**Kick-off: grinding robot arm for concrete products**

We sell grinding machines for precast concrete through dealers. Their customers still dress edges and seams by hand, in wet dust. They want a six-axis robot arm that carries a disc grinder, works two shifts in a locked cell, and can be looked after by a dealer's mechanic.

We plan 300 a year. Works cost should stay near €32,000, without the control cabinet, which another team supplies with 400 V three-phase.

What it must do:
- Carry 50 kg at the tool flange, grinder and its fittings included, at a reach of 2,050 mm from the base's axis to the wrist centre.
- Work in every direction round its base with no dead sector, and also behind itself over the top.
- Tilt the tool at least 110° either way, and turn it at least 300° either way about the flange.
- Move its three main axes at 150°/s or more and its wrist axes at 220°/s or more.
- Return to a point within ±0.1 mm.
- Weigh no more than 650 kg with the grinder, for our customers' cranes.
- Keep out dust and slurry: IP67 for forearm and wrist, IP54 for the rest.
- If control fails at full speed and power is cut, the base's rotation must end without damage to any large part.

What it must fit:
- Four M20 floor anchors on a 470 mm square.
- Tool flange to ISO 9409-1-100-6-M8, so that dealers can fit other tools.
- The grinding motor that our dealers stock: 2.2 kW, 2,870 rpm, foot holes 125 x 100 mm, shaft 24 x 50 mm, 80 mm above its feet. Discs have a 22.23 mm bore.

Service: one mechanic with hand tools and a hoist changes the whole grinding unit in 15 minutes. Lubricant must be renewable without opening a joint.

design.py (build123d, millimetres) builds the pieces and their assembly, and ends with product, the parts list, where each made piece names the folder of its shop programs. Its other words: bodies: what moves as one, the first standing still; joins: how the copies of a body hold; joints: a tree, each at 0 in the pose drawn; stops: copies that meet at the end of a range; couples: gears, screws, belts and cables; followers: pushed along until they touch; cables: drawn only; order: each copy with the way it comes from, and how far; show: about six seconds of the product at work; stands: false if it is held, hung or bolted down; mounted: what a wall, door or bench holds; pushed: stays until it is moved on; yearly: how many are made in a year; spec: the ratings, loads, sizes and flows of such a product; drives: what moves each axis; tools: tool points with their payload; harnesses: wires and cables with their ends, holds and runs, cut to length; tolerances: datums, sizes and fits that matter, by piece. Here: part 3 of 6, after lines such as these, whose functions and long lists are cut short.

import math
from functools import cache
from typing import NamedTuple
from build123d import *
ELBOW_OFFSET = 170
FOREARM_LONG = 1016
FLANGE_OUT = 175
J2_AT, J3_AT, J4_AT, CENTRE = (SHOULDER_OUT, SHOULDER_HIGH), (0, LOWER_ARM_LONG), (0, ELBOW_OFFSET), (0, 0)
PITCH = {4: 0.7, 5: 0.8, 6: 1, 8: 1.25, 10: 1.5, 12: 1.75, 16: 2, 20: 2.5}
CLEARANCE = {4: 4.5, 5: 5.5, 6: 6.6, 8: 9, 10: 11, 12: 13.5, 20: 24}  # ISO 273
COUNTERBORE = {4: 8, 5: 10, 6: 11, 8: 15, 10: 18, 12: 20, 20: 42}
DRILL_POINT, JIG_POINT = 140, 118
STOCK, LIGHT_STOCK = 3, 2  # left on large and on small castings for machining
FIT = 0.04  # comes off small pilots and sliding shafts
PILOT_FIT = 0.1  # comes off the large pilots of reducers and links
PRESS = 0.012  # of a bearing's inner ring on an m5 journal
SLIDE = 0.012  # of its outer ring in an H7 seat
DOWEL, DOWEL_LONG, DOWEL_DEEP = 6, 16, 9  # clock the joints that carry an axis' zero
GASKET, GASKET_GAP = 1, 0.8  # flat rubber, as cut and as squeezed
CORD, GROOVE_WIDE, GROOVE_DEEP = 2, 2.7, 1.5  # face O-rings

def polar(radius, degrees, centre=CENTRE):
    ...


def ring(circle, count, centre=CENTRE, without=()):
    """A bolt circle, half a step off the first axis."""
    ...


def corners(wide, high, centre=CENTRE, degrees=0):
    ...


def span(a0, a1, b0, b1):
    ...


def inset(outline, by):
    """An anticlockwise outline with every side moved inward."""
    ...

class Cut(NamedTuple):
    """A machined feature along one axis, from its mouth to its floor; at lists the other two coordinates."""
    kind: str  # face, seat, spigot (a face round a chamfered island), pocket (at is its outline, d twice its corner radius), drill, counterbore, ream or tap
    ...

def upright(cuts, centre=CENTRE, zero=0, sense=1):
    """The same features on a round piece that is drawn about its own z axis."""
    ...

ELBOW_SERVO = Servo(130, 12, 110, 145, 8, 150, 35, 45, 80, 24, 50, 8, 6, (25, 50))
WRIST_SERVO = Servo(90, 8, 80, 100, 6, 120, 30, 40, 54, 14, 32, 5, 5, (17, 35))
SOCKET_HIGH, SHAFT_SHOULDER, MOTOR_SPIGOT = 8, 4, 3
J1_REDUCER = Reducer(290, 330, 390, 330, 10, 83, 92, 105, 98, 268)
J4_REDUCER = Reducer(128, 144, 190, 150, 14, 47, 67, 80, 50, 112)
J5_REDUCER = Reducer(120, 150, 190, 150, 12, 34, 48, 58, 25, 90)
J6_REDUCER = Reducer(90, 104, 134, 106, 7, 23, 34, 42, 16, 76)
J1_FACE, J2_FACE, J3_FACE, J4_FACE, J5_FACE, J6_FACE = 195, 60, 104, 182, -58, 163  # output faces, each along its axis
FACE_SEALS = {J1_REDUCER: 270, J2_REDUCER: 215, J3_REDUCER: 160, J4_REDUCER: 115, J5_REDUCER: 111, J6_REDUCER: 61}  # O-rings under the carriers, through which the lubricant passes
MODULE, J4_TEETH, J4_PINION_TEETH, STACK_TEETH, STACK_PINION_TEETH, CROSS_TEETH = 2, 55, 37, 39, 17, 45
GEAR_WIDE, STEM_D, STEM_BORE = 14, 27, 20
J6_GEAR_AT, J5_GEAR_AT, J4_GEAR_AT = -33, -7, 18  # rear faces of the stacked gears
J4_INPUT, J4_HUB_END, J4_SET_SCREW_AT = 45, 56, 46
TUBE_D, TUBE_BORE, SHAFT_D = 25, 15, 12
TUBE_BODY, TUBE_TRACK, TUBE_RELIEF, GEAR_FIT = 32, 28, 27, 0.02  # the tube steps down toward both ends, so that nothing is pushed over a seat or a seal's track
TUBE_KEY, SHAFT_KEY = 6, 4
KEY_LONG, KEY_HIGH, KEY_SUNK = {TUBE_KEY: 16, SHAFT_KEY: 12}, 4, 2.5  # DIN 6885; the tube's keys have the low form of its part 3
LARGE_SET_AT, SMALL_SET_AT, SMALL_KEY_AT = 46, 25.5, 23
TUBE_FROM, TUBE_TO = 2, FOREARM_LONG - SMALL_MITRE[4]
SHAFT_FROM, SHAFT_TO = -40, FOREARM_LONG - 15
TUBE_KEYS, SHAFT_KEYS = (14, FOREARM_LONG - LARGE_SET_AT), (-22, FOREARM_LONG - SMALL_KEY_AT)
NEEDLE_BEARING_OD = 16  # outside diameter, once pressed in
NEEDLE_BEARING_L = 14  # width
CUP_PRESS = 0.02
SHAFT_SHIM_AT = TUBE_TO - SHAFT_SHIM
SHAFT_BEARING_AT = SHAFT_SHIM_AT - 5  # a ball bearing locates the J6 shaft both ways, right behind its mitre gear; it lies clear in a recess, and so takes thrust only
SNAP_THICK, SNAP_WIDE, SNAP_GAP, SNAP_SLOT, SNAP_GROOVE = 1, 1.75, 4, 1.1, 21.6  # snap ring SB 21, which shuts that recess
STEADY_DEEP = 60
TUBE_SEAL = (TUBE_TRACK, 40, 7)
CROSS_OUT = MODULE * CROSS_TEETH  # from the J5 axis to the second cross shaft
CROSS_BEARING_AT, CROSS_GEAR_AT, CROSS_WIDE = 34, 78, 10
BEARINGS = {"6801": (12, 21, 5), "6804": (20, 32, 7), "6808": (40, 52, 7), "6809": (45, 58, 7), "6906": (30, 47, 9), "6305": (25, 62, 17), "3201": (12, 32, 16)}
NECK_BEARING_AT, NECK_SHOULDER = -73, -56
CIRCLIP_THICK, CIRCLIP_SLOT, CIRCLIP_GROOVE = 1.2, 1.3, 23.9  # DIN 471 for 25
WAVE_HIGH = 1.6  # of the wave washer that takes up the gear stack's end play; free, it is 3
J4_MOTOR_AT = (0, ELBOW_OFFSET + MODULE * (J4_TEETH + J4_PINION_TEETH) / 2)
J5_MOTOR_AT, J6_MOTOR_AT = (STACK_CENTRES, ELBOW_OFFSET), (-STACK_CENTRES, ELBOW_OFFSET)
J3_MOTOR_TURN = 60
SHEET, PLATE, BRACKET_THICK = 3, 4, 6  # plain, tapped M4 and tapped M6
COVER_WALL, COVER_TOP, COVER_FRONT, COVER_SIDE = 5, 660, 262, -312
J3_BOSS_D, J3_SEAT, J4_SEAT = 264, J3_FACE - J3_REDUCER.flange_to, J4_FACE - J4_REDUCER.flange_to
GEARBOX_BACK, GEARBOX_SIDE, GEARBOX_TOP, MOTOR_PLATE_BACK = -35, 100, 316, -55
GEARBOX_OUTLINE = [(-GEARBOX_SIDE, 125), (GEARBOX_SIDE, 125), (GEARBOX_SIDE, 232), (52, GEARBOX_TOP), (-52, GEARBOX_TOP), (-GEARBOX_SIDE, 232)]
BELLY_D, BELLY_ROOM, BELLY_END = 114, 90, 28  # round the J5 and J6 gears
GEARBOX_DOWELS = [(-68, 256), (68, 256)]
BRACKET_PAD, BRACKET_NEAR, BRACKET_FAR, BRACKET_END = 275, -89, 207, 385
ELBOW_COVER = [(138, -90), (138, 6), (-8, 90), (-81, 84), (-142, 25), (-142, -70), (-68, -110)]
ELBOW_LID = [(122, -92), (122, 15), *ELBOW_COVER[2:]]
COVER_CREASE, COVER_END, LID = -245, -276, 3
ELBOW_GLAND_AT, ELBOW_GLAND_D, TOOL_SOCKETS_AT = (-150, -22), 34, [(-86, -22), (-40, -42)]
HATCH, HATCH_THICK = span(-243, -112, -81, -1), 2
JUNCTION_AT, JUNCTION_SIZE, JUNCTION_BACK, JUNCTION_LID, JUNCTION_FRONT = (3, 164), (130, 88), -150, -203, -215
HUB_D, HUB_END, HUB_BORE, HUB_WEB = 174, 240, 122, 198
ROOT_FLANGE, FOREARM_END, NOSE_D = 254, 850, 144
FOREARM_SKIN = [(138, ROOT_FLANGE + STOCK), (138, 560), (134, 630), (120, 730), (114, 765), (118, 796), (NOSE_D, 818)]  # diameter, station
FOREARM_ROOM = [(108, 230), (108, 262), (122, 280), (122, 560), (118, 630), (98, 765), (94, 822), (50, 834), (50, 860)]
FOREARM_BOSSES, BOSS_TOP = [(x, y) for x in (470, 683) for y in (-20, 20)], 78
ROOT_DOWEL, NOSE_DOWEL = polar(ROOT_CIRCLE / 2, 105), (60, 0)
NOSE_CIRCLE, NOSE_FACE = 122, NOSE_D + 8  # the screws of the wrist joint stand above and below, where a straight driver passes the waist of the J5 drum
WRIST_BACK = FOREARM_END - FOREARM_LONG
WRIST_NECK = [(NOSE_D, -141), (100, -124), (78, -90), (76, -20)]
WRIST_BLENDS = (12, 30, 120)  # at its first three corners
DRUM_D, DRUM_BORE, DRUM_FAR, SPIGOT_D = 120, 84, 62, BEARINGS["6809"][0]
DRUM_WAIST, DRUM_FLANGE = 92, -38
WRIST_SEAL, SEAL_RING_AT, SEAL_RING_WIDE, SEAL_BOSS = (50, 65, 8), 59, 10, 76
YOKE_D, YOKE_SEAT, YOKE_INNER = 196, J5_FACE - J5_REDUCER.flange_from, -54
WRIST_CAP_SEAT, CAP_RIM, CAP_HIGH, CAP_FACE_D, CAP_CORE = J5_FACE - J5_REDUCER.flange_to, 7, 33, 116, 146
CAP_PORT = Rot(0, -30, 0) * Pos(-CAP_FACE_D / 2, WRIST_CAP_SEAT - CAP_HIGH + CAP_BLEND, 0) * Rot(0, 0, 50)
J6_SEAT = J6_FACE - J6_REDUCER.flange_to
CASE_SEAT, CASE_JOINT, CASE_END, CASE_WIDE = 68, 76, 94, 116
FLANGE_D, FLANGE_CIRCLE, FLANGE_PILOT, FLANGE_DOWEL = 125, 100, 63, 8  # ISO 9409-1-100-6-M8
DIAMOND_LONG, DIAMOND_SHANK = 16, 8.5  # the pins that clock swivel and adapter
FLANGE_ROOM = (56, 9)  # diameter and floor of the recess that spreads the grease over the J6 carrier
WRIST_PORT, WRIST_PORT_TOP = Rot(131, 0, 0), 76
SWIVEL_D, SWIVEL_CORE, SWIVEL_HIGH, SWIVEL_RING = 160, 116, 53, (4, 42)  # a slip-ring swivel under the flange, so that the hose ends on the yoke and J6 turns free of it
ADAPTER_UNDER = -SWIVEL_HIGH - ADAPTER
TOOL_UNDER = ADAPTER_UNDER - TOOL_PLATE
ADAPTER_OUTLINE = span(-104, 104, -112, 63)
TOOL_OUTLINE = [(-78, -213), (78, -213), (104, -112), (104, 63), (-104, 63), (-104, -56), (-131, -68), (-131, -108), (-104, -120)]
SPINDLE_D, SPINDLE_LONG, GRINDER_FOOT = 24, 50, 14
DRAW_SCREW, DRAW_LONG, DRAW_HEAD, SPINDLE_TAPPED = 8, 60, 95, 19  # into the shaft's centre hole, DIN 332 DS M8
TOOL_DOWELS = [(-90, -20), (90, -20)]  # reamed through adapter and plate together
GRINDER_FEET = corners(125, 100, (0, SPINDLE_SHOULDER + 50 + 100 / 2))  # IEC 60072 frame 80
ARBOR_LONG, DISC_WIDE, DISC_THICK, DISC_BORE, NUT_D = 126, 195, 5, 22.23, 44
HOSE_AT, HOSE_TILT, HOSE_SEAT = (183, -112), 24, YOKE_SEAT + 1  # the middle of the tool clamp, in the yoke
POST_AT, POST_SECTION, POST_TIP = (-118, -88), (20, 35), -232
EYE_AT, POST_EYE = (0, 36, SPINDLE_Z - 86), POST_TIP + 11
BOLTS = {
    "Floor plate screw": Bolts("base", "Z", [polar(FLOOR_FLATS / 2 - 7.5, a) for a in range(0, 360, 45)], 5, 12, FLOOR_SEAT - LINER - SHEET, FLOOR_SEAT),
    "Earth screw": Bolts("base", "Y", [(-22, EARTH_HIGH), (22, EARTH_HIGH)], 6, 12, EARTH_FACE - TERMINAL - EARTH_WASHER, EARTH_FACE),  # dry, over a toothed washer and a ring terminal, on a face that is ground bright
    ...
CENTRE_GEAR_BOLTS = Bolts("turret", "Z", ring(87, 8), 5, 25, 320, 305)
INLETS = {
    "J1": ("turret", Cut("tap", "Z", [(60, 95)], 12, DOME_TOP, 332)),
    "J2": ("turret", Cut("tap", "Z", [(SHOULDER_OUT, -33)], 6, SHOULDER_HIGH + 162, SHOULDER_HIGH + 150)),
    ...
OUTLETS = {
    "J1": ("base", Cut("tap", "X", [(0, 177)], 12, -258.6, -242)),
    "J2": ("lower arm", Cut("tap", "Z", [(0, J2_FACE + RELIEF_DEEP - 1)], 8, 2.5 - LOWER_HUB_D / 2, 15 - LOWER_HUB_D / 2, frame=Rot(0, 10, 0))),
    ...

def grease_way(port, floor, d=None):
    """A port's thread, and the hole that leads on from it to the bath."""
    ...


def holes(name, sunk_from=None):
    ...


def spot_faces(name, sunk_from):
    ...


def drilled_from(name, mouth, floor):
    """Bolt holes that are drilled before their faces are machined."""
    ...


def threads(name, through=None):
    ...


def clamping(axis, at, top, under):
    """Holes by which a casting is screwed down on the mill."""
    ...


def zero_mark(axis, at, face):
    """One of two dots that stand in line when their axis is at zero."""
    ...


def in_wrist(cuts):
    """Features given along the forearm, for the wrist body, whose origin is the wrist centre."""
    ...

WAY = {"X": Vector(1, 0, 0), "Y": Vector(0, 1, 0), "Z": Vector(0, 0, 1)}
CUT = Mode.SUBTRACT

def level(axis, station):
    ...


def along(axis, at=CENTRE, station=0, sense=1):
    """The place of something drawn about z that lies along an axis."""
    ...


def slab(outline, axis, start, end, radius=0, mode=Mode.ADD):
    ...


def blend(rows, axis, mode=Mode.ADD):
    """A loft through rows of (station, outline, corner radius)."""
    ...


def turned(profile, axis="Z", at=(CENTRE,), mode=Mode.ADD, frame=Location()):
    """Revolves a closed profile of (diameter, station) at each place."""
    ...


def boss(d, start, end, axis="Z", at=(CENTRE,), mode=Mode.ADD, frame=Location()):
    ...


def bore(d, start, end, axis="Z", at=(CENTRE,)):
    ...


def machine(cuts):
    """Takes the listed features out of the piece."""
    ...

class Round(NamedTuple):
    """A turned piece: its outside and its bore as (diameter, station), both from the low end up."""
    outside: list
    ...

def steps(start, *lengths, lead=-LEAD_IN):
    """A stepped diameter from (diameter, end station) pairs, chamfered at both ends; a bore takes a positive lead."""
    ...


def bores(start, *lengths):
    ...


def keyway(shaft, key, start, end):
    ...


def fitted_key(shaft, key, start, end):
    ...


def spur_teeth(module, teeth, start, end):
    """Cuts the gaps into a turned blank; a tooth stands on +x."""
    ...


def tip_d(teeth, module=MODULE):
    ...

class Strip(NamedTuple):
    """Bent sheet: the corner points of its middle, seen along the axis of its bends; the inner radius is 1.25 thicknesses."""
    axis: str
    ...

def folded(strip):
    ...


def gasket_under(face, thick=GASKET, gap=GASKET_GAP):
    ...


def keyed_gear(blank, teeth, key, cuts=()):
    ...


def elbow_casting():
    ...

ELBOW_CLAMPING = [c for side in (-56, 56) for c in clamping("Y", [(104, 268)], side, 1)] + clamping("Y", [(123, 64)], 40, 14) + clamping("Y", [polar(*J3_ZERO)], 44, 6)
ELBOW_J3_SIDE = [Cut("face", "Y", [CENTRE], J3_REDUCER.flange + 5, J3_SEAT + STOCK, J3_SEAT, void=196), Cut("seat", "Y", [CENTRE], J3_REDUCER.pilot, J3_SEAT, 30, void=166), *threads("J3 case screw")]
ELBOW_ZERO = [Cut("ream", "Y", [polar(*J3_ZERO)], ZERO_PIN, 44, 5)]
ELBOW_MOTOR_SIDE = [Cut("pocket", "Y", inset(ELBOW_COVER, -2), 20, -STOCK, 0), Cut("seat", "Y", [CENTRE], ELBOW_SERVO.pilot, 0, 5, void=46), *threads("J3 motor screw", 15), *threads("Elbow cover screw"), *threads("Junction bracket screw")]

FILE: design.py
ELBOW_FRONT = [Cut("face", "X", [J4_AT], J4_REDUCER.flange + 8, J4_SEAT + STOCK, J4_SEAT, void=138), Cut("seat", "X", [J4_AT], J4_REDUCER.pilot, J4_SEAT, 113, void=134), *threads("J4 case screw")]
ELBOW_BACK = [Cut("pocket", "X", inset(GEARBOX_OUTLINE, -2), 20, GEARBOX_BACK - STOCK, GEARBOX_BACK), Cut("face", "X", [J4_AT], BELLY_D + 4, GEARBOX_BACK - STOCK, GEARBOX_BACK, void=BELLY_ROOM - 4),
              *threads("Motor plate screw"), Cut("ream", "X", GEARBOX_DOWELS, 6, GEARBOX_BACK, GEARBOX_BACK + 10)]
ELBOW_JIG = [*threads("Elbow bracket screw"), *threads("Elbow clamp screw"), *threads("Retractor screw"), INLETS["J4"][1], OUTLETS["gearbox"][1], *grease_way(INLETS["J3"], -82, 5),
             *ELBOW_ZERO, *zero_mark("Y", (J4_SEAT - 6, ELBOW_OFFSET), J4_REDUCER.flange / 2 + 1)]


def make_elbow_housing():
    with BuildPart() as housing:
        add(elbow_casting())
        machine(ELBOW_CLAMPING + ELBOW_J3_SIDE + ELBOW_MOTOR_SIDE + ELBOW_FRONT + ELBOW_BACK + ELBOW_JIG)
    return housing.part


MOTOR_PLATE_OUTSIDE = [
    Cut("seat", "X", [J4_MOTOR_AT], WRIST_SERVO.pilot, MOTOR_PLATE_BACK, GEARBOX_BACK + 0.5),
    Cut("seat", "X", [J5_MOTOR_AT, J6_MOTOR_AT], WRIST_SERVO.pilot, MOTOR_PLATE_BACK, MOTOR_PLATE_BACK + 4),
    Cut("face", "X", [J5_MOTOR_AT, J6_MOTOR_AT], 63, MOTOR_PLATE_BACK + 4, GEARBOX_BACK + 0.5),
    *threads("Wrist motor screw"),
]
MOTOR_PLATE_INSIDE = [Cut("seat", "X", [J4_AT], BEARINGS["6804"][1] + SLIDE, GEARBOX_BACK, GEARBOX_BACK - 7 - WAVE_HIGH), Cut("ream", "X", GEARBOX_DOWELS, 6, GEARBOX_BACK, GEARBOX_BACK - 11)]
MOTOR_PLATE_JIG = holes("Motor plate screw") + threads("Plate clip screw")


def make_motor_plate():
    with BuildPart() as plate:
        slab(GEARBOX_OUTLINE, "X", MOTOR_PLATE_BACK, GEARBOX_BACK, 12)
        boss(BELLY_D, MOTOR_PLATE_BACK, GEARBOX_BACK, "X", [J4_AT])
        machine(MOTOR_PLATE_JIG + MOTOR_PLATE_OUTSIDE + MOTOR_PLATE_INSIDE)
    return plate.part


PINION_FLOOR = WRIST_SERVO.shaft_long + 1
PINION_KEY = (WRIST_SERVO.shaft, WRIST_SERVO.key, SHAFT_SHOULDER, PINION_FLOOR)


def stem_pinion(teeth, gear_at):
    """Blank and teeth of a pinion that reaches from a wrist motor's face to its gear in the stack."""
    start = gear_at - MOTOR_PLATE_BACK
    end = start + GEAR_WIDE
    return Round(steps(SHAFT_SHOULDER, (STEM_D, start), (tip_d(teeth), end)), bores(SHAFT_SHOULDER, (WRIST_SERVO.shaft, PINION_FLOOR), (STEM_BORE, end))), (MODULE, teeth, start, end)


J4_PINION, J5_PINION, J6_PINION = stem_pinion(J4_PINION_TEETH, J4_GEAR_AT), stem_pinion(STACK_PINION_TEETH, J5_GEAR_AT), stem_pinion(STACK_PINION_TEETH, J6_GEAR_AT)


def make_j4_pinion():
    return keyed_gear(*J4_PINION, PINION_KEY)


def make_j5_pinion():
    return keyed_gear(*J5_PINION, PINION_KEY)


def make_j6_pinion():
    return keyed_gear(*J6_PINION, PINION_KEY)


J4_GEAR = (Round(steps(J4_GEAR_AT, (tip_d(J4_TEETH), J4_GEAR_AT + GEAR_WIDE), (66, J4_HUB_END)), bores(J4_GEAR_AT, (52 + SLIDE, J4_GEAR_AT + 7), (48, J4_GEAR_AT + 9), (J4_INPUT, J4_HUB_END))),
           (MODULE, J4_TEETH, J4_GEAR_AT, J4_GEAR_AT + GEAR_WIDE), (J4_INPUT, 6, J4_GEAR_AT + 7, J4_HUB_END))
J4_GEAR_THREAD = [Cut("tap", "Y", [(0, J4_SET_SCREW_AT)], 6, 33, 19)]
J5_GEAR = (Round(steps(J5_GEAR_AT, (tip_d(STACK_TEETH), J5_GEAR_AT + GEAR_WIDE), (43, J4_GEAR_AT), (40 + PRESS, J4_GEAR_AT + 7)), bores(J5_GEAR_AT, (32 + SLIDE, J5_GEAR_AT + 7), (28, J5_GEAR_AT + 8), (TUBE_D + FIT, J4_GEAR_AT + 7))),
           (MODULE, STACK_TEETH, J5_GEAR_AT, J5_GEAR_AT + GEAR_WIDE), (TUBE_D, TUBE_KEY, J5_GEAR_AT + 7, J4_GEAR_AT + 7))
J6_GEAR = (Round(steps(GEARBOX_BACK - 7, (20 + PRESS, GEARBOX_BACK), (23, J6_GEAR_AT), (tip_d(STACK_TEETH), J6_GEAR_AT + GEAR_WIDE), (23, J5_GEAR_AT), (20 + PRESS, J5_GEAR_AT + 7)), bores(GEARBOX_BACK - 7, (SHAFT_D + FIT, J5_GEAR_AT + 7))),
           (MODULE, STACK_TEETH, J6_GEAR_AT, J6_GEAR_AT + GEAR_WIDE), (SHAFT_D, SHAFT_KEY, GEARBOX_BACK - 7, J5_GEAR_AT + 7))


def make_j4_gear():
    return keyed_gear(*J4_GEAR, J4_GEAR_THREAD)


def make_j5_gear():
    return keyed_gear(*J5_GEAR)


def make_j6_gear():
    return keyed_gear(*J6_GEAR)


COVER_EARS = [(100, 2), (-71, 62), (-48, -86), (54, -77)]  # inside the mouth, for clamping; a key reaches them through the foot


@cache
def elbow_cover_casting():
    with BuildPart() as cover:
        blend([(2, ELBOW_COVER, 10), (COVER_CREASE, ELBOW_COVER, 10), (COVER_END, ELBOW_LID, 10), (COVER_END - 2, ELBOW_LID, 10)], "Y")
        room, mouth = inset(ELBOW_COVER, COVER_WALL), inset(ELBOW_LID, 14)
        blend([(-COVER_WALL, room, 5), (COVER_CREASE + 2, room, 5), (COVER_END + 16, mouth, 5), (COVER_END - 2, mouth, 5)], "Y", CUT)
        slab(corners(133, 133, CENTRE, J3_MOTOR_TURN), "Y", 2, -COVER_WALL, 26, CUT)
        boss(22, COVER_END - 2, COVER_END + 6, "Y", COVER_EARS)
        bore(16, 2, -COVER_WALL, "Y", COVER_EARS)
        bore(ELBOW_GLAND_D, -143, -136, "X", [ELBOW_GLAND_AT])
        slab(inset(HATCH, 17), "X", 130, 140, 8, CUT)
    return cover.part


ELBOW_COVER_HOLES, ELBOW_COVER_CLAMPING = [drilled_from("Elbow cover screw", 2, -COVER_WALL - 1)], [Cut("drill", "Y", COVER_EARS, CLEARANCE[5], COVER_END - 2, COVER_END + 7)]
ELBOW_COVER_FOOT = [Cut("pocket", "Y", inset(ELBOW_COVER, -4), 20, 2, 0)]
ELBOW_COVER_RIM = [Cut("pocket", "Y", inset(ELBOW_LID, -4), 20, COVER_END - 2, COVER_END), *threads("Lid screw")]
ELBOW_COVER_JIG = [Cut("drill", "X", TOOL_SOCKETS_AT, 22, 138, 132), *threads("Tool socket screw", 133), *threads("Hatch screw", 133)]


def make_elbow_cover():
    with BuildPart() as cover:
        add(elbow_cover_casting())
        machine(ELBOW_COVER_HOLES + ELBOW_COVER_CLAMPING + ELBOW_COVER_FOOT + ELBOW_COVER_RIM + ELBOW_COVER_JIG)
    return cover.part


def make_hatch():
    with BuildPart() as hatch:
        slab(HATCH, "X", BOLTS["Hatch screw"].joint, BOLTS["Hatch screw"].head, 4)
        machine(holes("Hatch screw"))
    return hatch.part


def make_lid_gasket():
    with BuildPart() as gasket:
        slab(ELBOW_LID, "Y", *gasket_under(COVER_END), 10)
        slab(inset(ELBOW_LID, 14), "Y", *gasket_under(COVER_END), 5, CUT)
        machine(holes("Lid screw"))
    return gasket.part


def make_elbow_lid():
    with BuildPart() as lid:
        slab(ELBOW_LID, "Y", COVER_END - GASKET_GAP - LID, COVER_END - GASKET_GAP, 10)
        machine(holes("Lid screw"))
    return lid.part


ELBOW_BRACKET = Strip("X", [(BRACKET_NEAR + 3, 202), (BRACKET_NEAR + 3, BRACKET_PAD + 3), (BRACKET_FAR + 3, BRACKET_PAD + 3), (BRACKET_FAR + 3, 176)], BRACKET_THICK, 80, BRACKET_END)
ELBOW_BRACKET_THREADS = [c for name in ("Elbow clip", "Top clip", "Rear guide") for c in threads(f"{name} screw", -BRACKET_THICK)] + threads("Front guide screw", BRACKET_NEAR + BRACKET_THICK)


def make_elbow_bracket():
    with BuildPart() as bracket:
        folded(ELBOW_BRACKET)
        slab([(BRACKET_END, 0), (BRACKET_END, 220), (204, 220), (204, 84), (258, 50), (BRACKET_END - 24, 16)], "Z", 170, 285, mode=CUT)
        slab([(78, 195), (BRACKET_END - 24, 195), (BRACKET_END - 24, 202), (215, 246), (78, 246)], "Y", BRACKET_NEAR - 1, 0, mode=CUT)
        slab([(78, -95), (102, -95), (102, 85), (156, 100), (156, 220), (78, 220)], "Z", 246, 285, mode=CUT)  # clears the lower arm when the forearm folds back
        for corner in ([(78, 210), (156, 246), (78, 246)], [(132, 174), (204, 174), (204, 246)]):
            slab(corner, "Y", BRACKET_FAR - 1, 220, mode=CUT)
        machine(holes("Elbow bracket screw") + ELBOW_BRACKET_THREADS)
    return bracket.part


JUNCTION_BRACKET = Strip("X", [(-GEARBOX_SIDE - 2, 226), (-GEARBOX_SIDE - 2, 185), (JUNCTION_BACK + 2, 185), (JUNCTION_BACK + 2, 126)], PLATE, -28, 58)
JUNCTION_BRACKET_THREADS = threads("Junction box screw", JUNCTION_BACK + PLATE)


def make_junction_bracket():
    with BuildPart() as bracket:
        folded(JUNCTION_BRACKET)
        machine(holes("Junction bracket screw") + JUNCTION_BRACKET_THREADS)
    return bracket.part


# ---------------------------------------------------------------- forearm
FOREARM_HUB = Round(steps(J4_FACE - 3, (HUB_D, HUB_END), lead=-1.5), bores(J4_FACE - 3, (J4_REDUCER.carrier, J4_FACE), (TUBE_SEAL[1] - 6, HUB_WEB - 1 - TUBE_SEAL[2]), (TUBE_SEAL[1], HUB_WEB), (HUB_BORE, HUB_END)))
HUB_SIDE_HOLES = grease_way(OUTLETS["J4"], J4_REDUCER.crank_circle / 2) + zero_mark("Y", (J4_FACE + 4, 0), HUB_D / 2)
FOREARM_HUB_HOLES = [*upright(holes("J4 carrier screw") + threads("Forearm screw")), Cut("ream", "Z", [ROOT_DOWEL], DOWEL, HUB_END, HUB_END - DOWEL_DEEP, point=JIG_POINT), *[c._replace(frame=along("X").inverse() * c.frame) for c in HUB_SIDE_HOLES],
                     Cut("drill", "Z", [polar(J4_REDUCER.crank_circle / 2, 60)], 8, J4_FACE, J4_FACE + 11.5, point=JIG_POINT)]


def make_forearm_hub():
    with BuildPart() as hub:
        turned(FOREARM_HUB.profile)
        machine(FOREARM_HUB_HOLES)
        bore(DOWEL, HUB_END, HUB_END - DOWEL_DEEP - 1, at=[ROOT_DOWEL])  # reamed as deep as it is drilled
    return hub.part


FOREARM_FROM, FOREARM_TO = HUB_END - 4 - STOCK, FOREARM_END + STOCK


@cache
def forearm_skin():
    with BuildPart() as skin:
        with BuildSketch() as half:
            Polygon((FOREARM_FROM, 0), (FOREARM_TO, 0), (FOREARM_TO, NOSE_D / 2), *[(x, d / 2) for d, x in FOREARM_SKIN[::-1]], (ROOT_FLANGE, 71), (ROOT_FLANGE, HUB_D / 2), (FOREARM_FROM, HUB_D / 2), align=None)
            fillet([v for v in half.vertices() if 500 < v.X < 770], 300)
            for (_, station), radius in zip(FOREARM_SKIN[-2:], (30, 20)):
                fillet([v for v in half.vertices() if abs(v.X - station) < 0.1], radius)
        revolve(axis=Axis.X)
        turned([(0, 40), (30, 40), (24, BOSS_TOP), (0, BOSS_TOP)], at=FOREARM_BOSSES)  # for equipment
    return skin.part


@cache
def forearm_room():
    with BuildPart() as room:
        turned([(0, FOREARM_ROOM[0][1]), *FOREARM_ROOM, (0, FOREARM_ROOM[-1][1])], "X")
    return room.part


FOREARM_ROOT = [Cut("face", "X", [CENTRE], HUB_D + 6, FOREARM_FROM, HUB_END - 4, void=100), Cut("face", "X", [CENTRE], HUB_D + 10, HUB_END - 4, HUB_END, island=HUB_BORE - PILOT_FIT),
                Cut("drill", "X", BOLTS["Forearm screw"].at, CLEARANCE[8], HUB_END, ROOT_FLANGE + 1), Cut("ream", "X", [ROOT_DOWEL], DOWEL, HUB_END, HUB_END + DOWEL_DEEP)]
FOREARM_CLAMPING = [Cut("drill", "X", [polar(82, a) for a in (15, 45, 135, 195, 225, 315)], CLEARANCE[5], HUB_END, ROOT_FLANGE + 1)]
FOREARM_NOSE = [Cut("face", "X", [CENTRE], NOSE_FACE, FOREARM_TO, FOREARM_END, void=46), Cut("seat", "X", [CENTRE], BEARINGS["6305"][1], FOREARM_END, FOREARM_END - 6, void=46),
                Cut("ream", "X", [NOSE_DOWEL], DOWEL, FOREARM_END, FOREARM_END - DOWEL_DEEP)]
FOREARM_JIG = [*threads("Wrist screw"), Cut("tap", "Z", FOREARM_BOSSES, 8, BOSS_TOP, BOSS_TOP - 12)]


def make_forearm():
    with BuildPart() as forearm:
        add(forearm_skin())
        add(forearm_room(), mode=CUT)
        machine(FOREARM_ROOT + FOREARM_CLAMPING + FOREARM_NOSE + FOREARM_JIG)
    return forearm.part


def key_floor(shaft):
    return shaft / 2 - KEY_SUNK


def key_seat(shaft, key, station, frame=Location()):
    return Cut("pocket", "Z", corners(KEY_LONG[key] + 0.2, key, (station, 0)), key - FIT, shaft / 2, key_floor(shaft), frame=frame)


TUBE_KEY_SEATS = [key_seat(TUBE_D, TUBE_KEY, station) for station in TUBE_KEYS]
SLEEVE_FROM = WRIST_BACK - 6
CIRCLIPS = [(FOREARM_LONG + face, side) for face, side in ((NECK_BEARING_AT, -1), (NECK_SHOULDER, 1))]  # the bearing face that each lies against, and on which side
CIRCLIP_GROOVES = [sorted((face, face + side * CIRCLIP_SLOT)) for face, side in CIRCLIPS]
TUBE_SHOULDER, FRONT_SEAL_AT, REAR_SEAL_AT = FOREARM_LONG + SLEEVE_FROM, SLEEVE_FROM + 14, HUB_WEB - 1
TUBE_FITS = GEAR_SEAT, NECK_JOURNAL, SLEEVE_JOURNAL = TUBE_D - GEAR_FIT, BEARINGS["6305"][0] + PRESS, BEARINGS["6906"][0] + PRESS
TUBE_MOUTH, MOUTH_LEAD = BEARINGS["6801"][1] + FIT, 0.3
BEARING_RECESS = (SNAP_GROOVE, SHAFT_BEARING_AT, SHAFT_SHIM_AT + SNAP_SLOT)

DRIVE_TUBE = Round([(TUBE_D - 1.4, TUBE_FROM), (GEAR_SEAT, TUBE_FROM + 2), (GEAR_SEAT, J4_GEAR_AT + 9), (TUBE_RELIEF, J4_GEAR_AT + 12),
                    (TUBE_RELIEF, REAR_SEAL_AT - 15), (TUBE_TRACK, REAR_SEAL_AT - 13), (TUBE_TRACK, REAR_SEAL_AT + 5), (TUBE_BODY, REAR_SEAL_AT + 7),
                    (TUBE_BODY, TUBE_SHOULDER), (SLEEVE_JOURNAL, TUBE_SHOULDER), (SLEEVE_JOURNAL, TUBE_SHOULDER + 9), (TUBE_TRACK, TUBE_SHOULDER + 12), (TUBE_TRACK, TUBE_SHOULDER + 26), (TUBE_RELIEF, TUBE_SHOULDER + 28),
                    (TUBE_RELIEF, CIRCLIP_GROOVES[0][0] - 7), (NECK_JOURNAL, CIRCLIP_GROOVES[0][0] - 4), (NECK_JOURNAL, CIRCLIP_GROOVES[1][0]), (GEAR_SEAT, CIRCLIP_GROOVES[1][1]), (GEAR_SEAT, TUBE_TO - 2), (TUBE_D - 1.4, TUBE_TO)],
                   [*steps(TUBE_FROM, (TUBE_BORE, SHAFT_BEARING_AT), lead=0.8), (TUBE_MOUTH, SHAFT_BEARING_AT), (TUBE_MOUTH, TUBE_TO - MOUTH_LEAD), (TUBE_MOUTH + 2 * MOUTH_LEAD, TUBE_TO)])
REAR_SEAT_AT, STEADY_FLOOR = TUBE_FROM + STEADY_DEEP - 2, STEADY_DEEP + NEEDLE_BEARING_L
STEADY_SEATS = [Cut(kind, "X", [CENTRE], NEEDLE_BEARING_OD + over, mouth, floor) for kind, over, mouth, floor in (  # N7; the two cups at the wrist share one seat
    ("drill", 0.1, TUBE_FROM, REAR_SEAT_AT), ("ream", -CUP_PRESS, REAR_SEAT_AT, TUBE_FROM + STEADY_FLOOR), ("ream", -CUP_PRESS, SHAFT_BEARING_AT, TUBE_TO - STEADY_FLOOR))]


def make_drive_tube():
    with BuildPart() as tube:
        turned(DRIVE_TUBE.profile, "X")
        for start, end in CIRCLIP_GROOVES:
            turned(span(CIRCLIP_GROOVE, TUBE_D + 1, start, end), "X", mode=CUT)
        bore(*BEARING_RECESS, "X")
        machine(TUBE_KEY_SEATS + STEADY_SEATS)
    return tube.part


DRIVE_SHAFT = Round([(SHAFT_D - 0.9, SHAFT_FROM), (SHAFT_D, SHAFT_FROM + 1.7), (SHAFT_D, SHAFT_TO - 1.7), (SHAFT_D - 0.9, SHAFT_TO)], [])
BONDED_SEAT = (SHAFT_D - 0.05, SHAFT_BEARING_AT, SHAFT_SHIM_AT)
SHAFT_KEY_SEATS = [key_seat(SHAFT_D, SHAFT_KEY, station) for station in SHAFT_KEYS]


def make_drive_shaft():
    with BuildPart() as shaft:
        turned(DRIVE_SHAFT.profile, "X")
        turned(span(BONDED_SEAT[0], SHAFT_D + 1, *BONDED_SEAT[1:]), "X", mode=CUT)
        machine(SHAFT_KEY_SEATS)
    return shaft.part


# ---------------------------------------------------------------- wrist
BEARING_SLEEVE = Round(steps(SLEEVE_FROM, (BEARINGS["6305"][1] - FIT, SLEEVE_FROM + 20), (58, NECK_BEARING_AT)),
                       bores(SLEEVE_FROM, (BEARINGS["6906"][1] + SLIDE, SLEEVE_FROM + 10), (TUBE_SEAL[1], FRONT_SEAL_AT + TUBE_SEAL[2]), (TUBE_SEAL[1] - 3, NECK_BEARING_AT - 3), (52, NECK_BEARING_AT)))
SLEEVE_GREASE_WAY = [Cut("drill", "X", [(0, -130)], 5, 29, 17)]


def make_bearing_sleeve():
    with BuildPart() as sleeve:
        turned(BEARING_SLEEVE.profile)
        machine(SLEEVE_GREASE_WAY)
    return sleeve.part


THROAT, THROAT_END = 56, NECK_SHOULDER + 3.5  # the large mitre gear passes it, and turns in a wider cored room


@cache
def wrist_casting():
    back = WRIST_BACK - STOCK
    with BuildPart() as casting:
        with BuildSketch() as half:
            Polygon((back, 0), (WRIST_NECK[-1][1], 0), *[(x, d / 2) for d, x in WRIST_NECK[::-1]], (back, NOSE_D / 2), align=None)
            for (_, station), radius in zip(WRIST_NECK, WRIST_BLENDS):
                fillet([v for v in half.vertices() if abs(v.X - station) < 0.1], radius)
        revolve(axis=Axis.X)
        turned([(0, J5_FACE - STOCK), (DRUM_D, J5_FACE - STOCK), (DRUM_D, DRUM_FLANGE), (DRUM_WAIST, DRUM_FLANGE + 2), (DRUM_WAIST, 38), (DRUM_WAIST - 8, 42), (62, 46), (56, DRUM_FAR), (SPIGOT_D + 2 * STOCK, DRUM_FAR + 4), (SPIGOT_D + 2 * STOCK, CASE_JOINT + STOCK), (0, CASE_JOINT + STOCK)], "Y")
        slab([(-145, -66), (-104, -50), (-36, -50), (-36, 40), (-145, 66)], "Z", -8, 8, 4)  # side ribs
        slab(span(-55, -30, -23, 23), "Y", DRUM_FLANGE - 1, -24, 3)  # fills the wedge behind the drum's flange
        turned([(0, 30), (38, 30), (36, WRIST_PORT_TOP - 4), (30, WRIST_PORT_TOP), (0, WRIST_PORT_TOP)], at=INLETS["J5"][1].at, frame=WRIST_PORT)
        bore(DRUM_BORE - 2 * STOCK, J5_FACE - STOCK, 31, "Y")
        bore(24, 30, CASE_JOINT + STOCK, "Y")
        turned([(0, back), (56, back), (56, NECK_SHOULDER - 4), (51, NECK_SHOULDER - 2), (51, THROAT_END), (62, THROAT_END), (62, -20), (0, -20)], "X", mode=CUT)
    return casting.part


WRIST_REAR = [Cut("face", "X", [CENTRE], NOSE_FACE, WRIST_BACK - STOCK, WRIST_BACK, void=52), Cut("seat", "X", [CENTRE], BEARINGS["6305"][1], WRIST_BACK, NECK_SHOULDER, void=30),
              Cut("face", "X", [CENTRE], THROAT, NECK_SHOULDER, THROAT_END + 0.4, void=30), *in_wrist([drilled_from("Wrist screw", FOREARM_END, BOLTS["Wrist screw"].head + 1)]),
              Cut("ream", "X", [NOSE_DOWEL], DOWEL, WRIST_BACK, WRIST_BACK + DOWEL_DEEP)]
WRIST_FRONT = in_wrist([spot_faces("Wrist screw", FOREARM_END + 42)])
WRIST_NEAR = [Cut("face", "Y", [CENTRE], DRUM_D + 6, J5_FACE - STOCK, J5_FACE, void=74), Cut("seat", "Y", [CENTRE], DRUM_BORE, J5_FACE, J5_FACE + 5, void=74), *in_wrist(threads("J5 carrier screw"))]
WRIST_FAR = [Cut("face", "Y", [CENTRE], 60, CASE_JOINT + STOCK, CASE_JOINT), Cut("spigot", "Y", [CENTRE], 96, CASE_JOINT, SEAL_RING_AT, island=SPIGOT_D - FIT),
             Cut("seat", "Y", [CENTRE], BEARINGS["3201"][1] + FIT, CASE_JOINT, CROSS_BEARING_AT), Cut("face", "Y", [CENTRE], 27, CROSS_BEARING_AT, 30)]
WRIST_JIG = in_wrist(grease_way(INLETS["J5"], 28)) + zero_mark("Y", (-YOKE_D / 2 - 4, 0), -50)


def make_wrist_body():
    with BuildPart() as body:
        add(wrist_casting())
        machine(WRIST_REAR + WRIST_FRONT + WRIST_NEAR + WRIST_FAR + WRIST_JIG)
    return body.part


MITRE_ROOM = Cut("pocket", "X", span(-24, 31, -21, 21), 20, 119, 69)
CASE_DOWELS = [(121, -36), (121, 36)]
BRIDGE_BACK, BRIDGE_HALF, WEB_HALF = 64, 25, 34  # as cast, bridge and web clear the wrist's neck and its grease boss at both ends of J5


@cache
def yoke_casting():
    front = J6_SEAT + STOCK
    with BuildPart() as casting:
        boss(YOKE_D, YOKE_SEAT - STOCK, YOKE_INNER, "Y")
        slab([(40, -88), (136, -WEB_HALF), (136, WEB_HALF), (40, 88)], "Y", YOKE_SEAT + 1, YOKE_INNER - 1, 6)
        slab([(BRIDGE_BACK, -BRIDGE_HALF), (92, -30), (118, -48), (136, -48), (136, 48), (118, 48), (92, 30), (BRIDGE_BACK, BRIDGE_HALF)], "Y", YOKE_INNER - 2, CASE_SEAT + STOCK, 8)
        turned([(0, 108), (100, 108), (J6_REDUCER.flange, 118), (J6_REDUCER.flange, front), (0, front)], "X")
        bore(J5_REDUCER.nose - 2 * STOCK, YOKE_SEAT - STOCK, YOKE_INNER - 6, "Y")
        bore(DRUM_D + 6, YOKE_SEAT, YOKE_INNER + 1, "Y")
        slab(inset(MITRE_ROOM.at, 2), "X", MITRE_ROOM.floor + 2, 130, 8, CUT)
        turned([(0, 119), (82, 119), (82, 131), (100, 131), (100, front), (0, front)], "X", mode=CUT)
    return casting.part


YOKE_NEAR = [Cut("face", "Y", [CENTRE], YOKE_D + 6, YOKE_SEAT - STOCK, YOKE_SEAT, void=140), Cut("seat", "Y", [CENTRE], J5_REDUCER.nose, YOKE_SEAT, YOKE_INNER - 6, void=140), *threads("J5 case screw", YOKE_INNER)]
YOKE_FAR = [Cut("pocket", "Y", span(55, 145, -56, 56), 20, CASE_SEAT + STOCK, CASE_SEAT), Cut("seat", "Y", [(CROSS_OUT, 0)], BEARINGS["3201"][1] + FIT, CASE_SEAT, CROSS_BEARING_AT),
            Cut("face", "Y", [(CROSS_OUT, 0)], 27, CROSS_BEARING_AT, 22), *threads("Gear case screw"), Cut("ream", "Y", CASE_DOWELS, 6, CASE_SEAT, CASE_SEAT - 7)]
YOKE_FRONT = [Cut("face", "X", [CENTRE], J6_REDUCER.flange + 6, J6_SEAT + STOCK, J6_SEAT, void=96), Cut("seat", "X", [CENTRE], J6_REDUCER.pilot, J6_SEAT, 128, void=78), MITRE_ROOM, *threads("J6 case screw")]
YOKE_JIG = threads("Hose bracket screw") + grease_way(OUTLETS["J6"], 38) + zero_mark("X", (YOKE_INNER - 5, 0), -YOKE_D / 2) + zero_mark("Z", (J6_SEAT - 6, 0), -J6_REDUCER.flange / 2)


def make_wrist_yoke():
    with BuildPart() as yoke:
        add(yoke_casting())
        machine(YOKE_NEAR + YOKE_FAR + YOKE_FRONT + YOKE_JIG)
    return yoke.part


CAP_PLACE = along("Y", CENTRE, WRIST_CAP_SEAT, -1)
CAP_OUTLET = [OUTLETS["J5"][1]._replace(frame=CAP_PLACE.inverse() * CAP_PORT)]
CAP_JOINT = [Cut("face", "Z", [CENTRE], J5_REDUCER.flange + 6, -LIGHT_STOCK, 0), Cut("seat", "Z", [CENTRE], J5_REDUCER.pilot, 0, 16)]
CAP_HOLES = [Cut("drill", "Z", BOLTS["J5 case screw"].at, CLEARANCE[6], 0, CAP_RIM + 1)]
CAP_SCREW_SEATS = [Cut("pocket", "Z", span(81.5, 104, -6, 6), 11, CAP_HIGH - 8, CAP_RIM, frame=Rot(0, 0, math.degrees(math.atan2(y, x)))) for x, y in BOLTS["J5 case screw"].at]


@cache
def cap_casting():
    rim = J5_REDUCER.flange / 2
    with BuildPart() as casting:
        with BuildSketch(Plane.XZ):
            with BuildLine():
                Polyline((CAP_FACE_D / 2, CAP_HIGH), (0, CAP_HIGH), (0, -LIGHT_STOCK), (rim, -LIGHT_STOCK), (rim - 0.3, CAP_RIM - 1))
                TangentArc((CAP_FACE_D / 2, CAP_HIGH), (rim - 0.3, CAP_RIM - 1), tangent=(1, 0))
            make_face()
        revolve(axis=Axis.Z)
        turned([(0, -LIGHT_STOCK), (CAP_CORE, -LIGHT_STOCK), (CAP_CORE - 2, 15), (128, 23), (100, 27), (0, 27)], mode=CUT)
    return casting.part


def make_wrist_cap():
    with BuildPart() as cap:
        add(cap_casting())
        machine([*CAP_JOINT, *CAP_SCREW_SEATS, *CAP_HOLES, *CAP_OUTLET])
    return cap.part


def oval(shrink, start, end, mode=Mode.ADD):
    with BuildSketch(level("Y", start)) as shape:
        with Locations((CROSS_OUT / 2, 0)):
            SlotCenterToCenter(CROSS_OUT, CASE_WIDE - 2 * shrink)
    extrude(shape.sketch, amount=end - start, dir=WAY["Y"], mode=mode)


SEAL_FROM = CASE_SEAT - WRIST_SEAL[2]
SEAL_SEAT = [Cut("seat", "Y", [CENTRE], WRIST_SEAL[1], SEAL_FROM, CASE_SEAT)]
GEAR_CASE_WORK = [Cut("seat", "Y", [CENTRE], BEARINGS["6809"][1] + SLIDE, CASE_JOINT, CASE_SEAT - 0.5), Cut("face", "Y", [(CROSS_OUT, 0)], 27, CASE_JOINT, CASE_SEAT - 0.5),
                  Cut("ream", "Y", CASE_DOWELS, 6, CASE_JOINT, CASE_SEAT - 0.5), *holes("Gear case screw", CASE_JOINT)]
GEAR_CASE_THREADS = threads("Gear cover screw", CASE_SEAT)
GEAR_COVER_WALL, GEAR_COVER_FLOOR = 9.5, CASE_END - 3


def make_gear_case():
    """The yoke's second cheek: dowelled to it, and borne on the wrist body's spigot."""
    with BuildPart() as case:
        oval(0, CASE_SEAT, CASE_JOINT)
        boss(SEAL_BOSS, SEAL_FROM, CASE_SEAT, "Y")
        machine(SEAL_SEAT + GEAR_CASE_WORK + GEAR_CASE_THREADS)
    return case.part


def make_gear_cover():
    with BuildPart() as cover:
        oval(0, CASE_JOINT, CASE_END)
        oval(GEAR_COVER_WALL, CASE_JOINT, GEAR_COVER_FLOOR, CUT)
        machine([*holes("Gear cover screw"), OUTLETS["cross gears"][1]])
    return cover.part


CROSS_GEAR = (MODULE, CROSS_TEETH, CROSS_GEAR_AT, CROSS_GEAR_AT + CROSS_WIDE)
CROSS_SHAFT = Round(steps(15, (SHAFT_D, CROSS_BEARING_AT + 2 * BEARINGS["3201"][2]), (17, CROSS_GEAR_AT), (tip_d(CROSS_TEETH), CROSS_GEAR_AT + CROSS_WIDE)), [])
CROSS_KEY_SEAT = key_seat(SHAFT_D, SHAFT_KEY, SMALL_KEY_AT, Plane(origin=(0, 0, 0), x_dir=WAY["Z"], z_dir=WAY["X"]).location)


def make_cross_shaft():
    with BuildPart() as shaft:
        turned(CROSS_SHAFT.profile)
        spur_teeth(*CROSS_GEAR)
        machine([CROSS_KEY_SEAT])
    return shaft.part


FLANGE_WEB = FLANGE_OUT - J6_FACE
TOOL_FLANGE = Round(steps(0, (FLANGE_D, FLANGE_WEB + 3)), bores(0, (FLANGE_PILOT, 6), (0, FLANGE_ROOM[1]), (FLANGE_ROOM[0], FLANGE_WEB), (J6_REDUCER.carrier, FLANGE_WEB + 3)))
FLANGE_DOWEL_AT, CARRIER_DOWEL_AT = [(FLANGE_CIRCLE / 2, 0)], [(-38, 0)]
CARRIER_DOWEL_HOLE = [Cut("ream", "Z", CARRIER_DOWEL_AT, 6, 0, FLANGE_WEB + 7)]  # clocks the flange on the J6 carrier
TOOL_FLANGE_THREADS = threads("Adapter screw", FLANGE_WEB + 3) + zero_mark("X", (0, FLANGE_WEB - 2), -FLANGE_D / 2) + grease_way(INLETS["J6"], FLANGE_ROOM[0] / 2 - 4, 3)
TOOL_FLANGE_HOLES = [*holes("J6 carrier screw", 0), Cut("ream", "Z", FLANGE_DOWEL_AT, FLANGE_DOWEL, 0, 8), CARRIER_DOWEL_HOLE[0]._replace(floor=FLANGE_WEB + 0.5)]


def make_tool_flange():
    with BuildPart() as flange:
        turned(TOOL_FLANGE.profile)
        machine(TOOL_FLANGE_HOLES + TOOL_FLANGE_THREADS)
    return flange.part


# ---------------------------------------------------------------- grinder
CENTRING_RING = Round(steps(-5, (FLANGE_PILOT - FIT, 5.8)), bores(-5, (48, 5.8)))


def make_centring_ring():
    with BuildPart() as centring:
        turned(CENTRING_RING.profile)
    return centring.part


ADAPTER_TOP = [Cut("seat", "Z", [CENTRE], FLANGE_PILOT, -SWIVEL_HIGH, -SWIVEL_HIGH - 5), Cut("face", "Z", [CENTRE], 48, -SWIVEL_HIGH - 5, ADAPTER_UNDER - 0.5),
               Cut("ream", "Z", FLANGE_DOWEL_AT, FLANGE_DOWEL, -SWIVEL_HIGH, -SWIVEL_HIGH - DIAMOND_SHANK)]
ADAPTER_CLAMPING = clamping("Z", BOLTS["Tool plate screw"].at, -SWIVEL_HIGH, ADAPTER_UNDER)
ADAPTER_JIG = [*threads("Tool plate screw", -SWIVEL_HIGH), drilled_from("Adapter screw", ADAPTER_UNDER, 1 - SWIVEL_HIGH), Cut("ream", "Z", TOOL_DOWELS, FLANGE_DOWEL, -SWIVEL_HIGH, ADAPTER_UNDER - 1)]


def make_tool_adapter():
    with BuildPart() as adapter:
        slab(ADAPTER_OUTLINE, "Z", ADAPTER_UNDER, -SWIVEL_HIGH, 12)
        bore(COUNTERBORE[8], ADAPTER_UNDER, -SWIVEL_HIGH, at=GRINDER_FEET[:2])
        machine(ADAPTER_TOP + ADAPTER_JIG)
    return adapter.part


TOOL_PLATE_HOLES = [*holes("Tool plate screw"), *holes("Grinder screw"), *holes("Post screw"), Cut("ream", "Z", TOOL_DOWELS, FLANGE_DOWEL, ADAPTER_UNDER, TOOL_UNDER - 1)]


def make_tool_plate():
    with BuildPart() as plate:
        slab(TOOL_OUTLINE, "Z", TOOL_UNDER, ADAPTER_UNDER, 12)
        bore(FLANGE_PILOT, TOOL_UNDER, ADAPTER_UNDER)
        bore(COUNTERBORE[8], TOOL_UNDER, ADAPTER_UNDER, at=BOLTS["Adapter screw"].at)
        machine(TOOL_PLATE_HOLES)
    return plate.part


HOSE_BRACKET = [(101, 34), (101, -34), (139, -111), (213, -144), (227, -112), (174, -52), (124, 34)]
HOSE_BRACKET_HOLES, HOSE_BRACKET_THREADS = holes("Hose bracket screw") + holes("Swivel screw"), threads("Tool clamp screw", -BRACKET_THICK)


def make_hose_bracket():
    """Reaches from the yoke past the swivel, whose ring it holds, and carries the tilted clamp."""
    with BuildPart() as bracket:
        slab(HOSE_BRACKET, "Y", HOSE_SEAT - BRACKET_THICK, HOSE_SEAT, 5)
        machine(HOSE_BRACKET_HOLES + HOSE_BRACKET_THREADS)
    return bracket.part


POST_THREADS = threads("Post screw") + threads("Feeler screw") + [Cut("tap", "X", [(POST_AT[1], POST_EYE)], 8, POST_AT[0] + 10, POST_AT[0] - 13)]


def make_sensor_post():
    with BuildPart() as post:
        slab(corners(*POST_SECTION, POST_AT), "Z", POST_TIP, TOOL_UNDER)
        machine(POST_THREADS)
    return post.part


ARBOR_D, ARBOR_FLATS, ARBOR_END = 44, 36, ARBOR_LONG + 2.5  # the short spigot lets the nut clamp hubs from 3 thick
STUD, STUD_LONG = 16, 30  # its tap hole passes the head of the draw screw
ARBOR = Round(steps(0, (ARBOR_D, ARBOR_LONG - 8), (70, ARBOR_LONG), (DISC_BORE - FIT, ARBOR_END)),
              [(SPINDLE_D + 1, 0), (SPINDLE_D, 0.5), (SPINDLE_D, SPINDLE_LONG + 6), (0, SPINDLE_LONG + 6), (0, ARBOR_END)])
ARBOR_KEY = (SPINDLE_D, 8, 0, SPINDLE_LONG - 2)
ARBOR_NOSE = [Cut("counterbore", "Z", [CENTRE], STUD - PITCH[STUD], ARBOR_END, DRAW_HEAD), Cut("drill", "Z", [CENTRE], CLEARANCE[DRAW_SCREW], DRAW_HEAD, SPINDLE_LONG + 5), Cut("tap", "Z", [CENTRE], STUD, ARBOR_END, ARBOR_LONG - 24)]
ARBOR_SIDES = [Cut("pocket", "Y", span(-26, 26, 64, 90), 20, side * ARBOR_D / 2, side * ARBOR_FLATS / 2) for side in (1, -1)]  # for a spanner


def make_arbor():
    """The draw screw pulls it against the shoulder of the motor's shaft."""
    with BuildPart() as arbor:
        turned(ARBOR.profile)
        keyway(*ARBOR_KEY)
        machine(ARBOR_NOSE + ARBOR_SIDES)
    return arbor.part


NUT_THICK = 10  # it clears the work from 8 degrees of tilt; the disc grinds with its rim, tilted by 10 to 15
DISC_NUT = Round(steps(0, (NUT_D, NUT_THICK), lead=-1), [])
DISC_NUT_HOLES = [Cut("tap", "Z", [CENTRE], STUD, NUT_THICK, -4.5), Cut("drill", "Z", ring(32, 4), 5, NUT_THICK, -1)]  # for a pin spanner


def make_disc_nut():
    with BuildPart() as nut:
        turned(DISC_NUT.profile)
        machine(DISC_NUT_HOLES)
    return nut.part


def make_tag():
    with BuildPart() as tag:
        slab([(-20, -74), (20, -74), (20, 4), (15, 9), (-15, 9), (-20, 4)], "Y", -0.5, 0.5, 2)
        bore(9, -1, 1, "Y")
    return tag.part


# ---------------------------------------------------------------- bought: motors and reducers
def o_ring_groove(pilot, face, into):
    inner, outer = pilot + 1, pilot + 1 + 2 * GROOVE_WIDE
    turned([(inner, face), (outer, face), (outer, face + into * GROOVE_DEEP), (inner, face + into * GROOVE_DEEP)], mode=CUT)


def make_o_ring(pilot):
    with BuildPart() as o_ring:
        Torus((pilot + 1 + GROOVE_WIDE) / 2, CORD / 2)
    return o_ring.part


def servo_sockets(m):
    return [(-m.socket[0], m.socket[1]), m.socket]


def make_servo_stator(m):
    journal = m.shaft + 6.1
    with BuildPart() as stator:
        slab(corners(m.square, m.square), "Z", -m.stator, 0, m.square * (0.2 if m is ELBOW_SERVO else 0.1))
        boss(m.pilot - FIT, 0, MOTOR_SPIGOT)
        for x, y in ring(m.circle + 2.83 * m.screw, 4):
            slab(corners(4 * m.screw, 4 * m.screw, (x, y)), "Z", -m.stator, -m.flange, m.screw, CUT)
        bore(CLEARANCE[m.screw], -m.flange, 0, at=ring(m.circle, 4))
        boss(18 if m is WRIST_SERVO else 24, -m.stator - SOCKET_HIGH, -m.stator, at=servo_sockets(m))  # power and brake; encoder
        bore(journal, -m.stator, MOTOR_SPIGOT)
        bore(m.square / 2 + 1, 25 - m.stator, -25)
        for z in servo_bearings(m):
            bore(m.shaft + 20.1, z - 0.1, z + 10.1)
        o_ring_groove(m.pilot, 0, -1)
    return stator.part


def servo_bearings(m):
    return -18, 8 - m.stator


def make_servo_bearing(m):
    with BuildPart() as bearing:
        turned(span(m.shaft + 6.05, m.shaft + 20, 0, 10))
    return bearing.part


def make_servo_rotor(m):
    disc, code = -m.stator - m.brake / 2, -m.stator - m.brake - m.cap / 2
    with BuildPart() as rotor:
        turned(Round(steps(code - 2, (0.6 * m.cap_d, code), (10, disc - 3), (0.7 * m.cap_d, disc + 3), (m.shaft + 6, 25.3 - m.stator), (m.square / 2, -25.3), (m.shaft + 6, SHAFT_SHOULDER), (m.shaft - 0.01, m.shaft_long)), []).profile)
        fitted_key(m.shaft, m.key, SHAFT_SHOULDER + 4, m.shaft_long - 4)
        bore(m.end_screw, m.shaft_long - 3 * m.end_screw, m.shaft_long)
    return rotor.part


def make_servo_brake(m):
    with BuildPart() as brake:
        turned(span(m.shaft + 7, m.cap_d, -m.stator - m.brake, -m.stator))
        bore(0.7 * m.cap_d + 2, -m.stator - m.brake / 2 - 3.4, -m.stator - m.brake / 2 + 3.4)
    return brake.part


def make_servo_encoder(m):
    face = -m.stator - m.brake
    with BuildPart() as cap:
        turned([(12, face), (m.cap_d, face), (m.cap_d, face - 8), (0.86 * m.cap_d, face - 10), (0.82 * m.cap_d, face - m.cap + 4), (0.72 * m.cap_d, face - m.cap), (0, face - m.cap),
                (0, face - m.cap + 3), (0.68 * m.cap_d, face - m.cap + 3), (0.74 * m.cap_d, face - 6), (12, face - 6)])
    return cap.part


def make_reducer_case(r, cuts):
    with BuildPart() as case:
        turned(Round(steps(5, (r.nose - PILOT_FIT, r.flange_from), (r.flange, r.flange_to), (r.pilot - PILOT_FIT, r.body)), bores(5, (r.carrier + 0.1, 12), (r.carrier + 8.1, r.body - 7), (r.carrier + 0.1, r.body))).profile)
        o_ring_groove(r.pilot, r.flange_to, -1)
        machine(cuts)
    return case.part


def make_reducer_carrier(r, cuts, spigot=0):
    crank_d = (r.cranks - r.sun - 1) / 2
    cranks = [polar(r.crank_circle / 2, a) for a in (0, 120, 240)]
    with BuildPart() as carrier:
        turned(Round(steps(0, (r.carrier - PILOT_FIT, 12.15), (r.carrier + 8, r.body - 7.15), (r.carrier - FIT, r.body)), []).profile)
        if spigot:
            boss(spigot - FIT, -1.5, 0)
            bore(r.sun + 9, -2, 3)
        turned([(0, r.body), (0.4 * crank_d, r.body), (0.4 * crank_d, r.body + 2), (crank_d, r.body + 2), (crank_d, r.high - 1), (0.3 * crank_d, r.high - 1), (0.3 * crank_d, r.high), (0, r.high)], at=cranks)
        bore(0.36 * crank_d, -2, 6, at=cranks)
        bore(r.sun + 0.1, -2, r.body)
        o_ring_groove(FACE_SEALS[r], 0, 1)
        bore(7, -2, r.body, at=ring(r.crank_circle, 3))
        bore(r.sun + 6.1, r.body - 16.15, r.body - 5.85)
        machine(cuts)
    return carrier.part


def reducer_input(r, start, hollow, *ends):
    """An input shaft that runs in the carrier on a bearing of its own."""
    end = ends[-1][1]
    turned(Round(steps(start, (r.sun - 0.02, r.body - 16), (r.sun + 6, r.body - 6), *ends), bores(start, (hollow, end)) if hollow else []).profile)


def make_j1_input():
    with BuildPart() as shaft:
        reducer_input(J1_REDUCER, 60, 75, (J1_REDUCER.sun - FIT, CENTRE_GEAR_BOLTS.joint - J1_FACE))
        machine(upright(CENTRE_GEAR_BOLTS.threads(), zero=J1_FACE))
    return shaft.part


def make_input_gear(r, m):
    """Comes loose with its reducer, and sits on the motor's shaft."""
    with BuildPart() as gear:
        turned(Round(steps(SHAFT_SHOULDER, (r.sun - 0.5, m.shaft_long + 10)), bores(SHAFT_SHOULDER, (m.shaft, m.shaft_long + 1), (CLEARANCE[m.end_screw], m.shaft_long + 10))).profile)
        keyway(m.shaft, m.key, SHAFT_SHOULDER, m.shaft_long)
    return gear.part


def make_j4_input():
    with BuildPart() as shaft:
        reducer_input(J4_REDUCER, 30, 35, (J4_REDUCER.sun - 0.02, J4_FACE - J4_HUB_END), (J4_INPUT - 0.02, J4_FACE - J4_GEAR_AT - 10))
        fitted_key(J4_INPUT, 6, J4_FACE - J4_HUB_END + 3, J4_FACE - J4_HUB_END + 23)
    return shaft.part
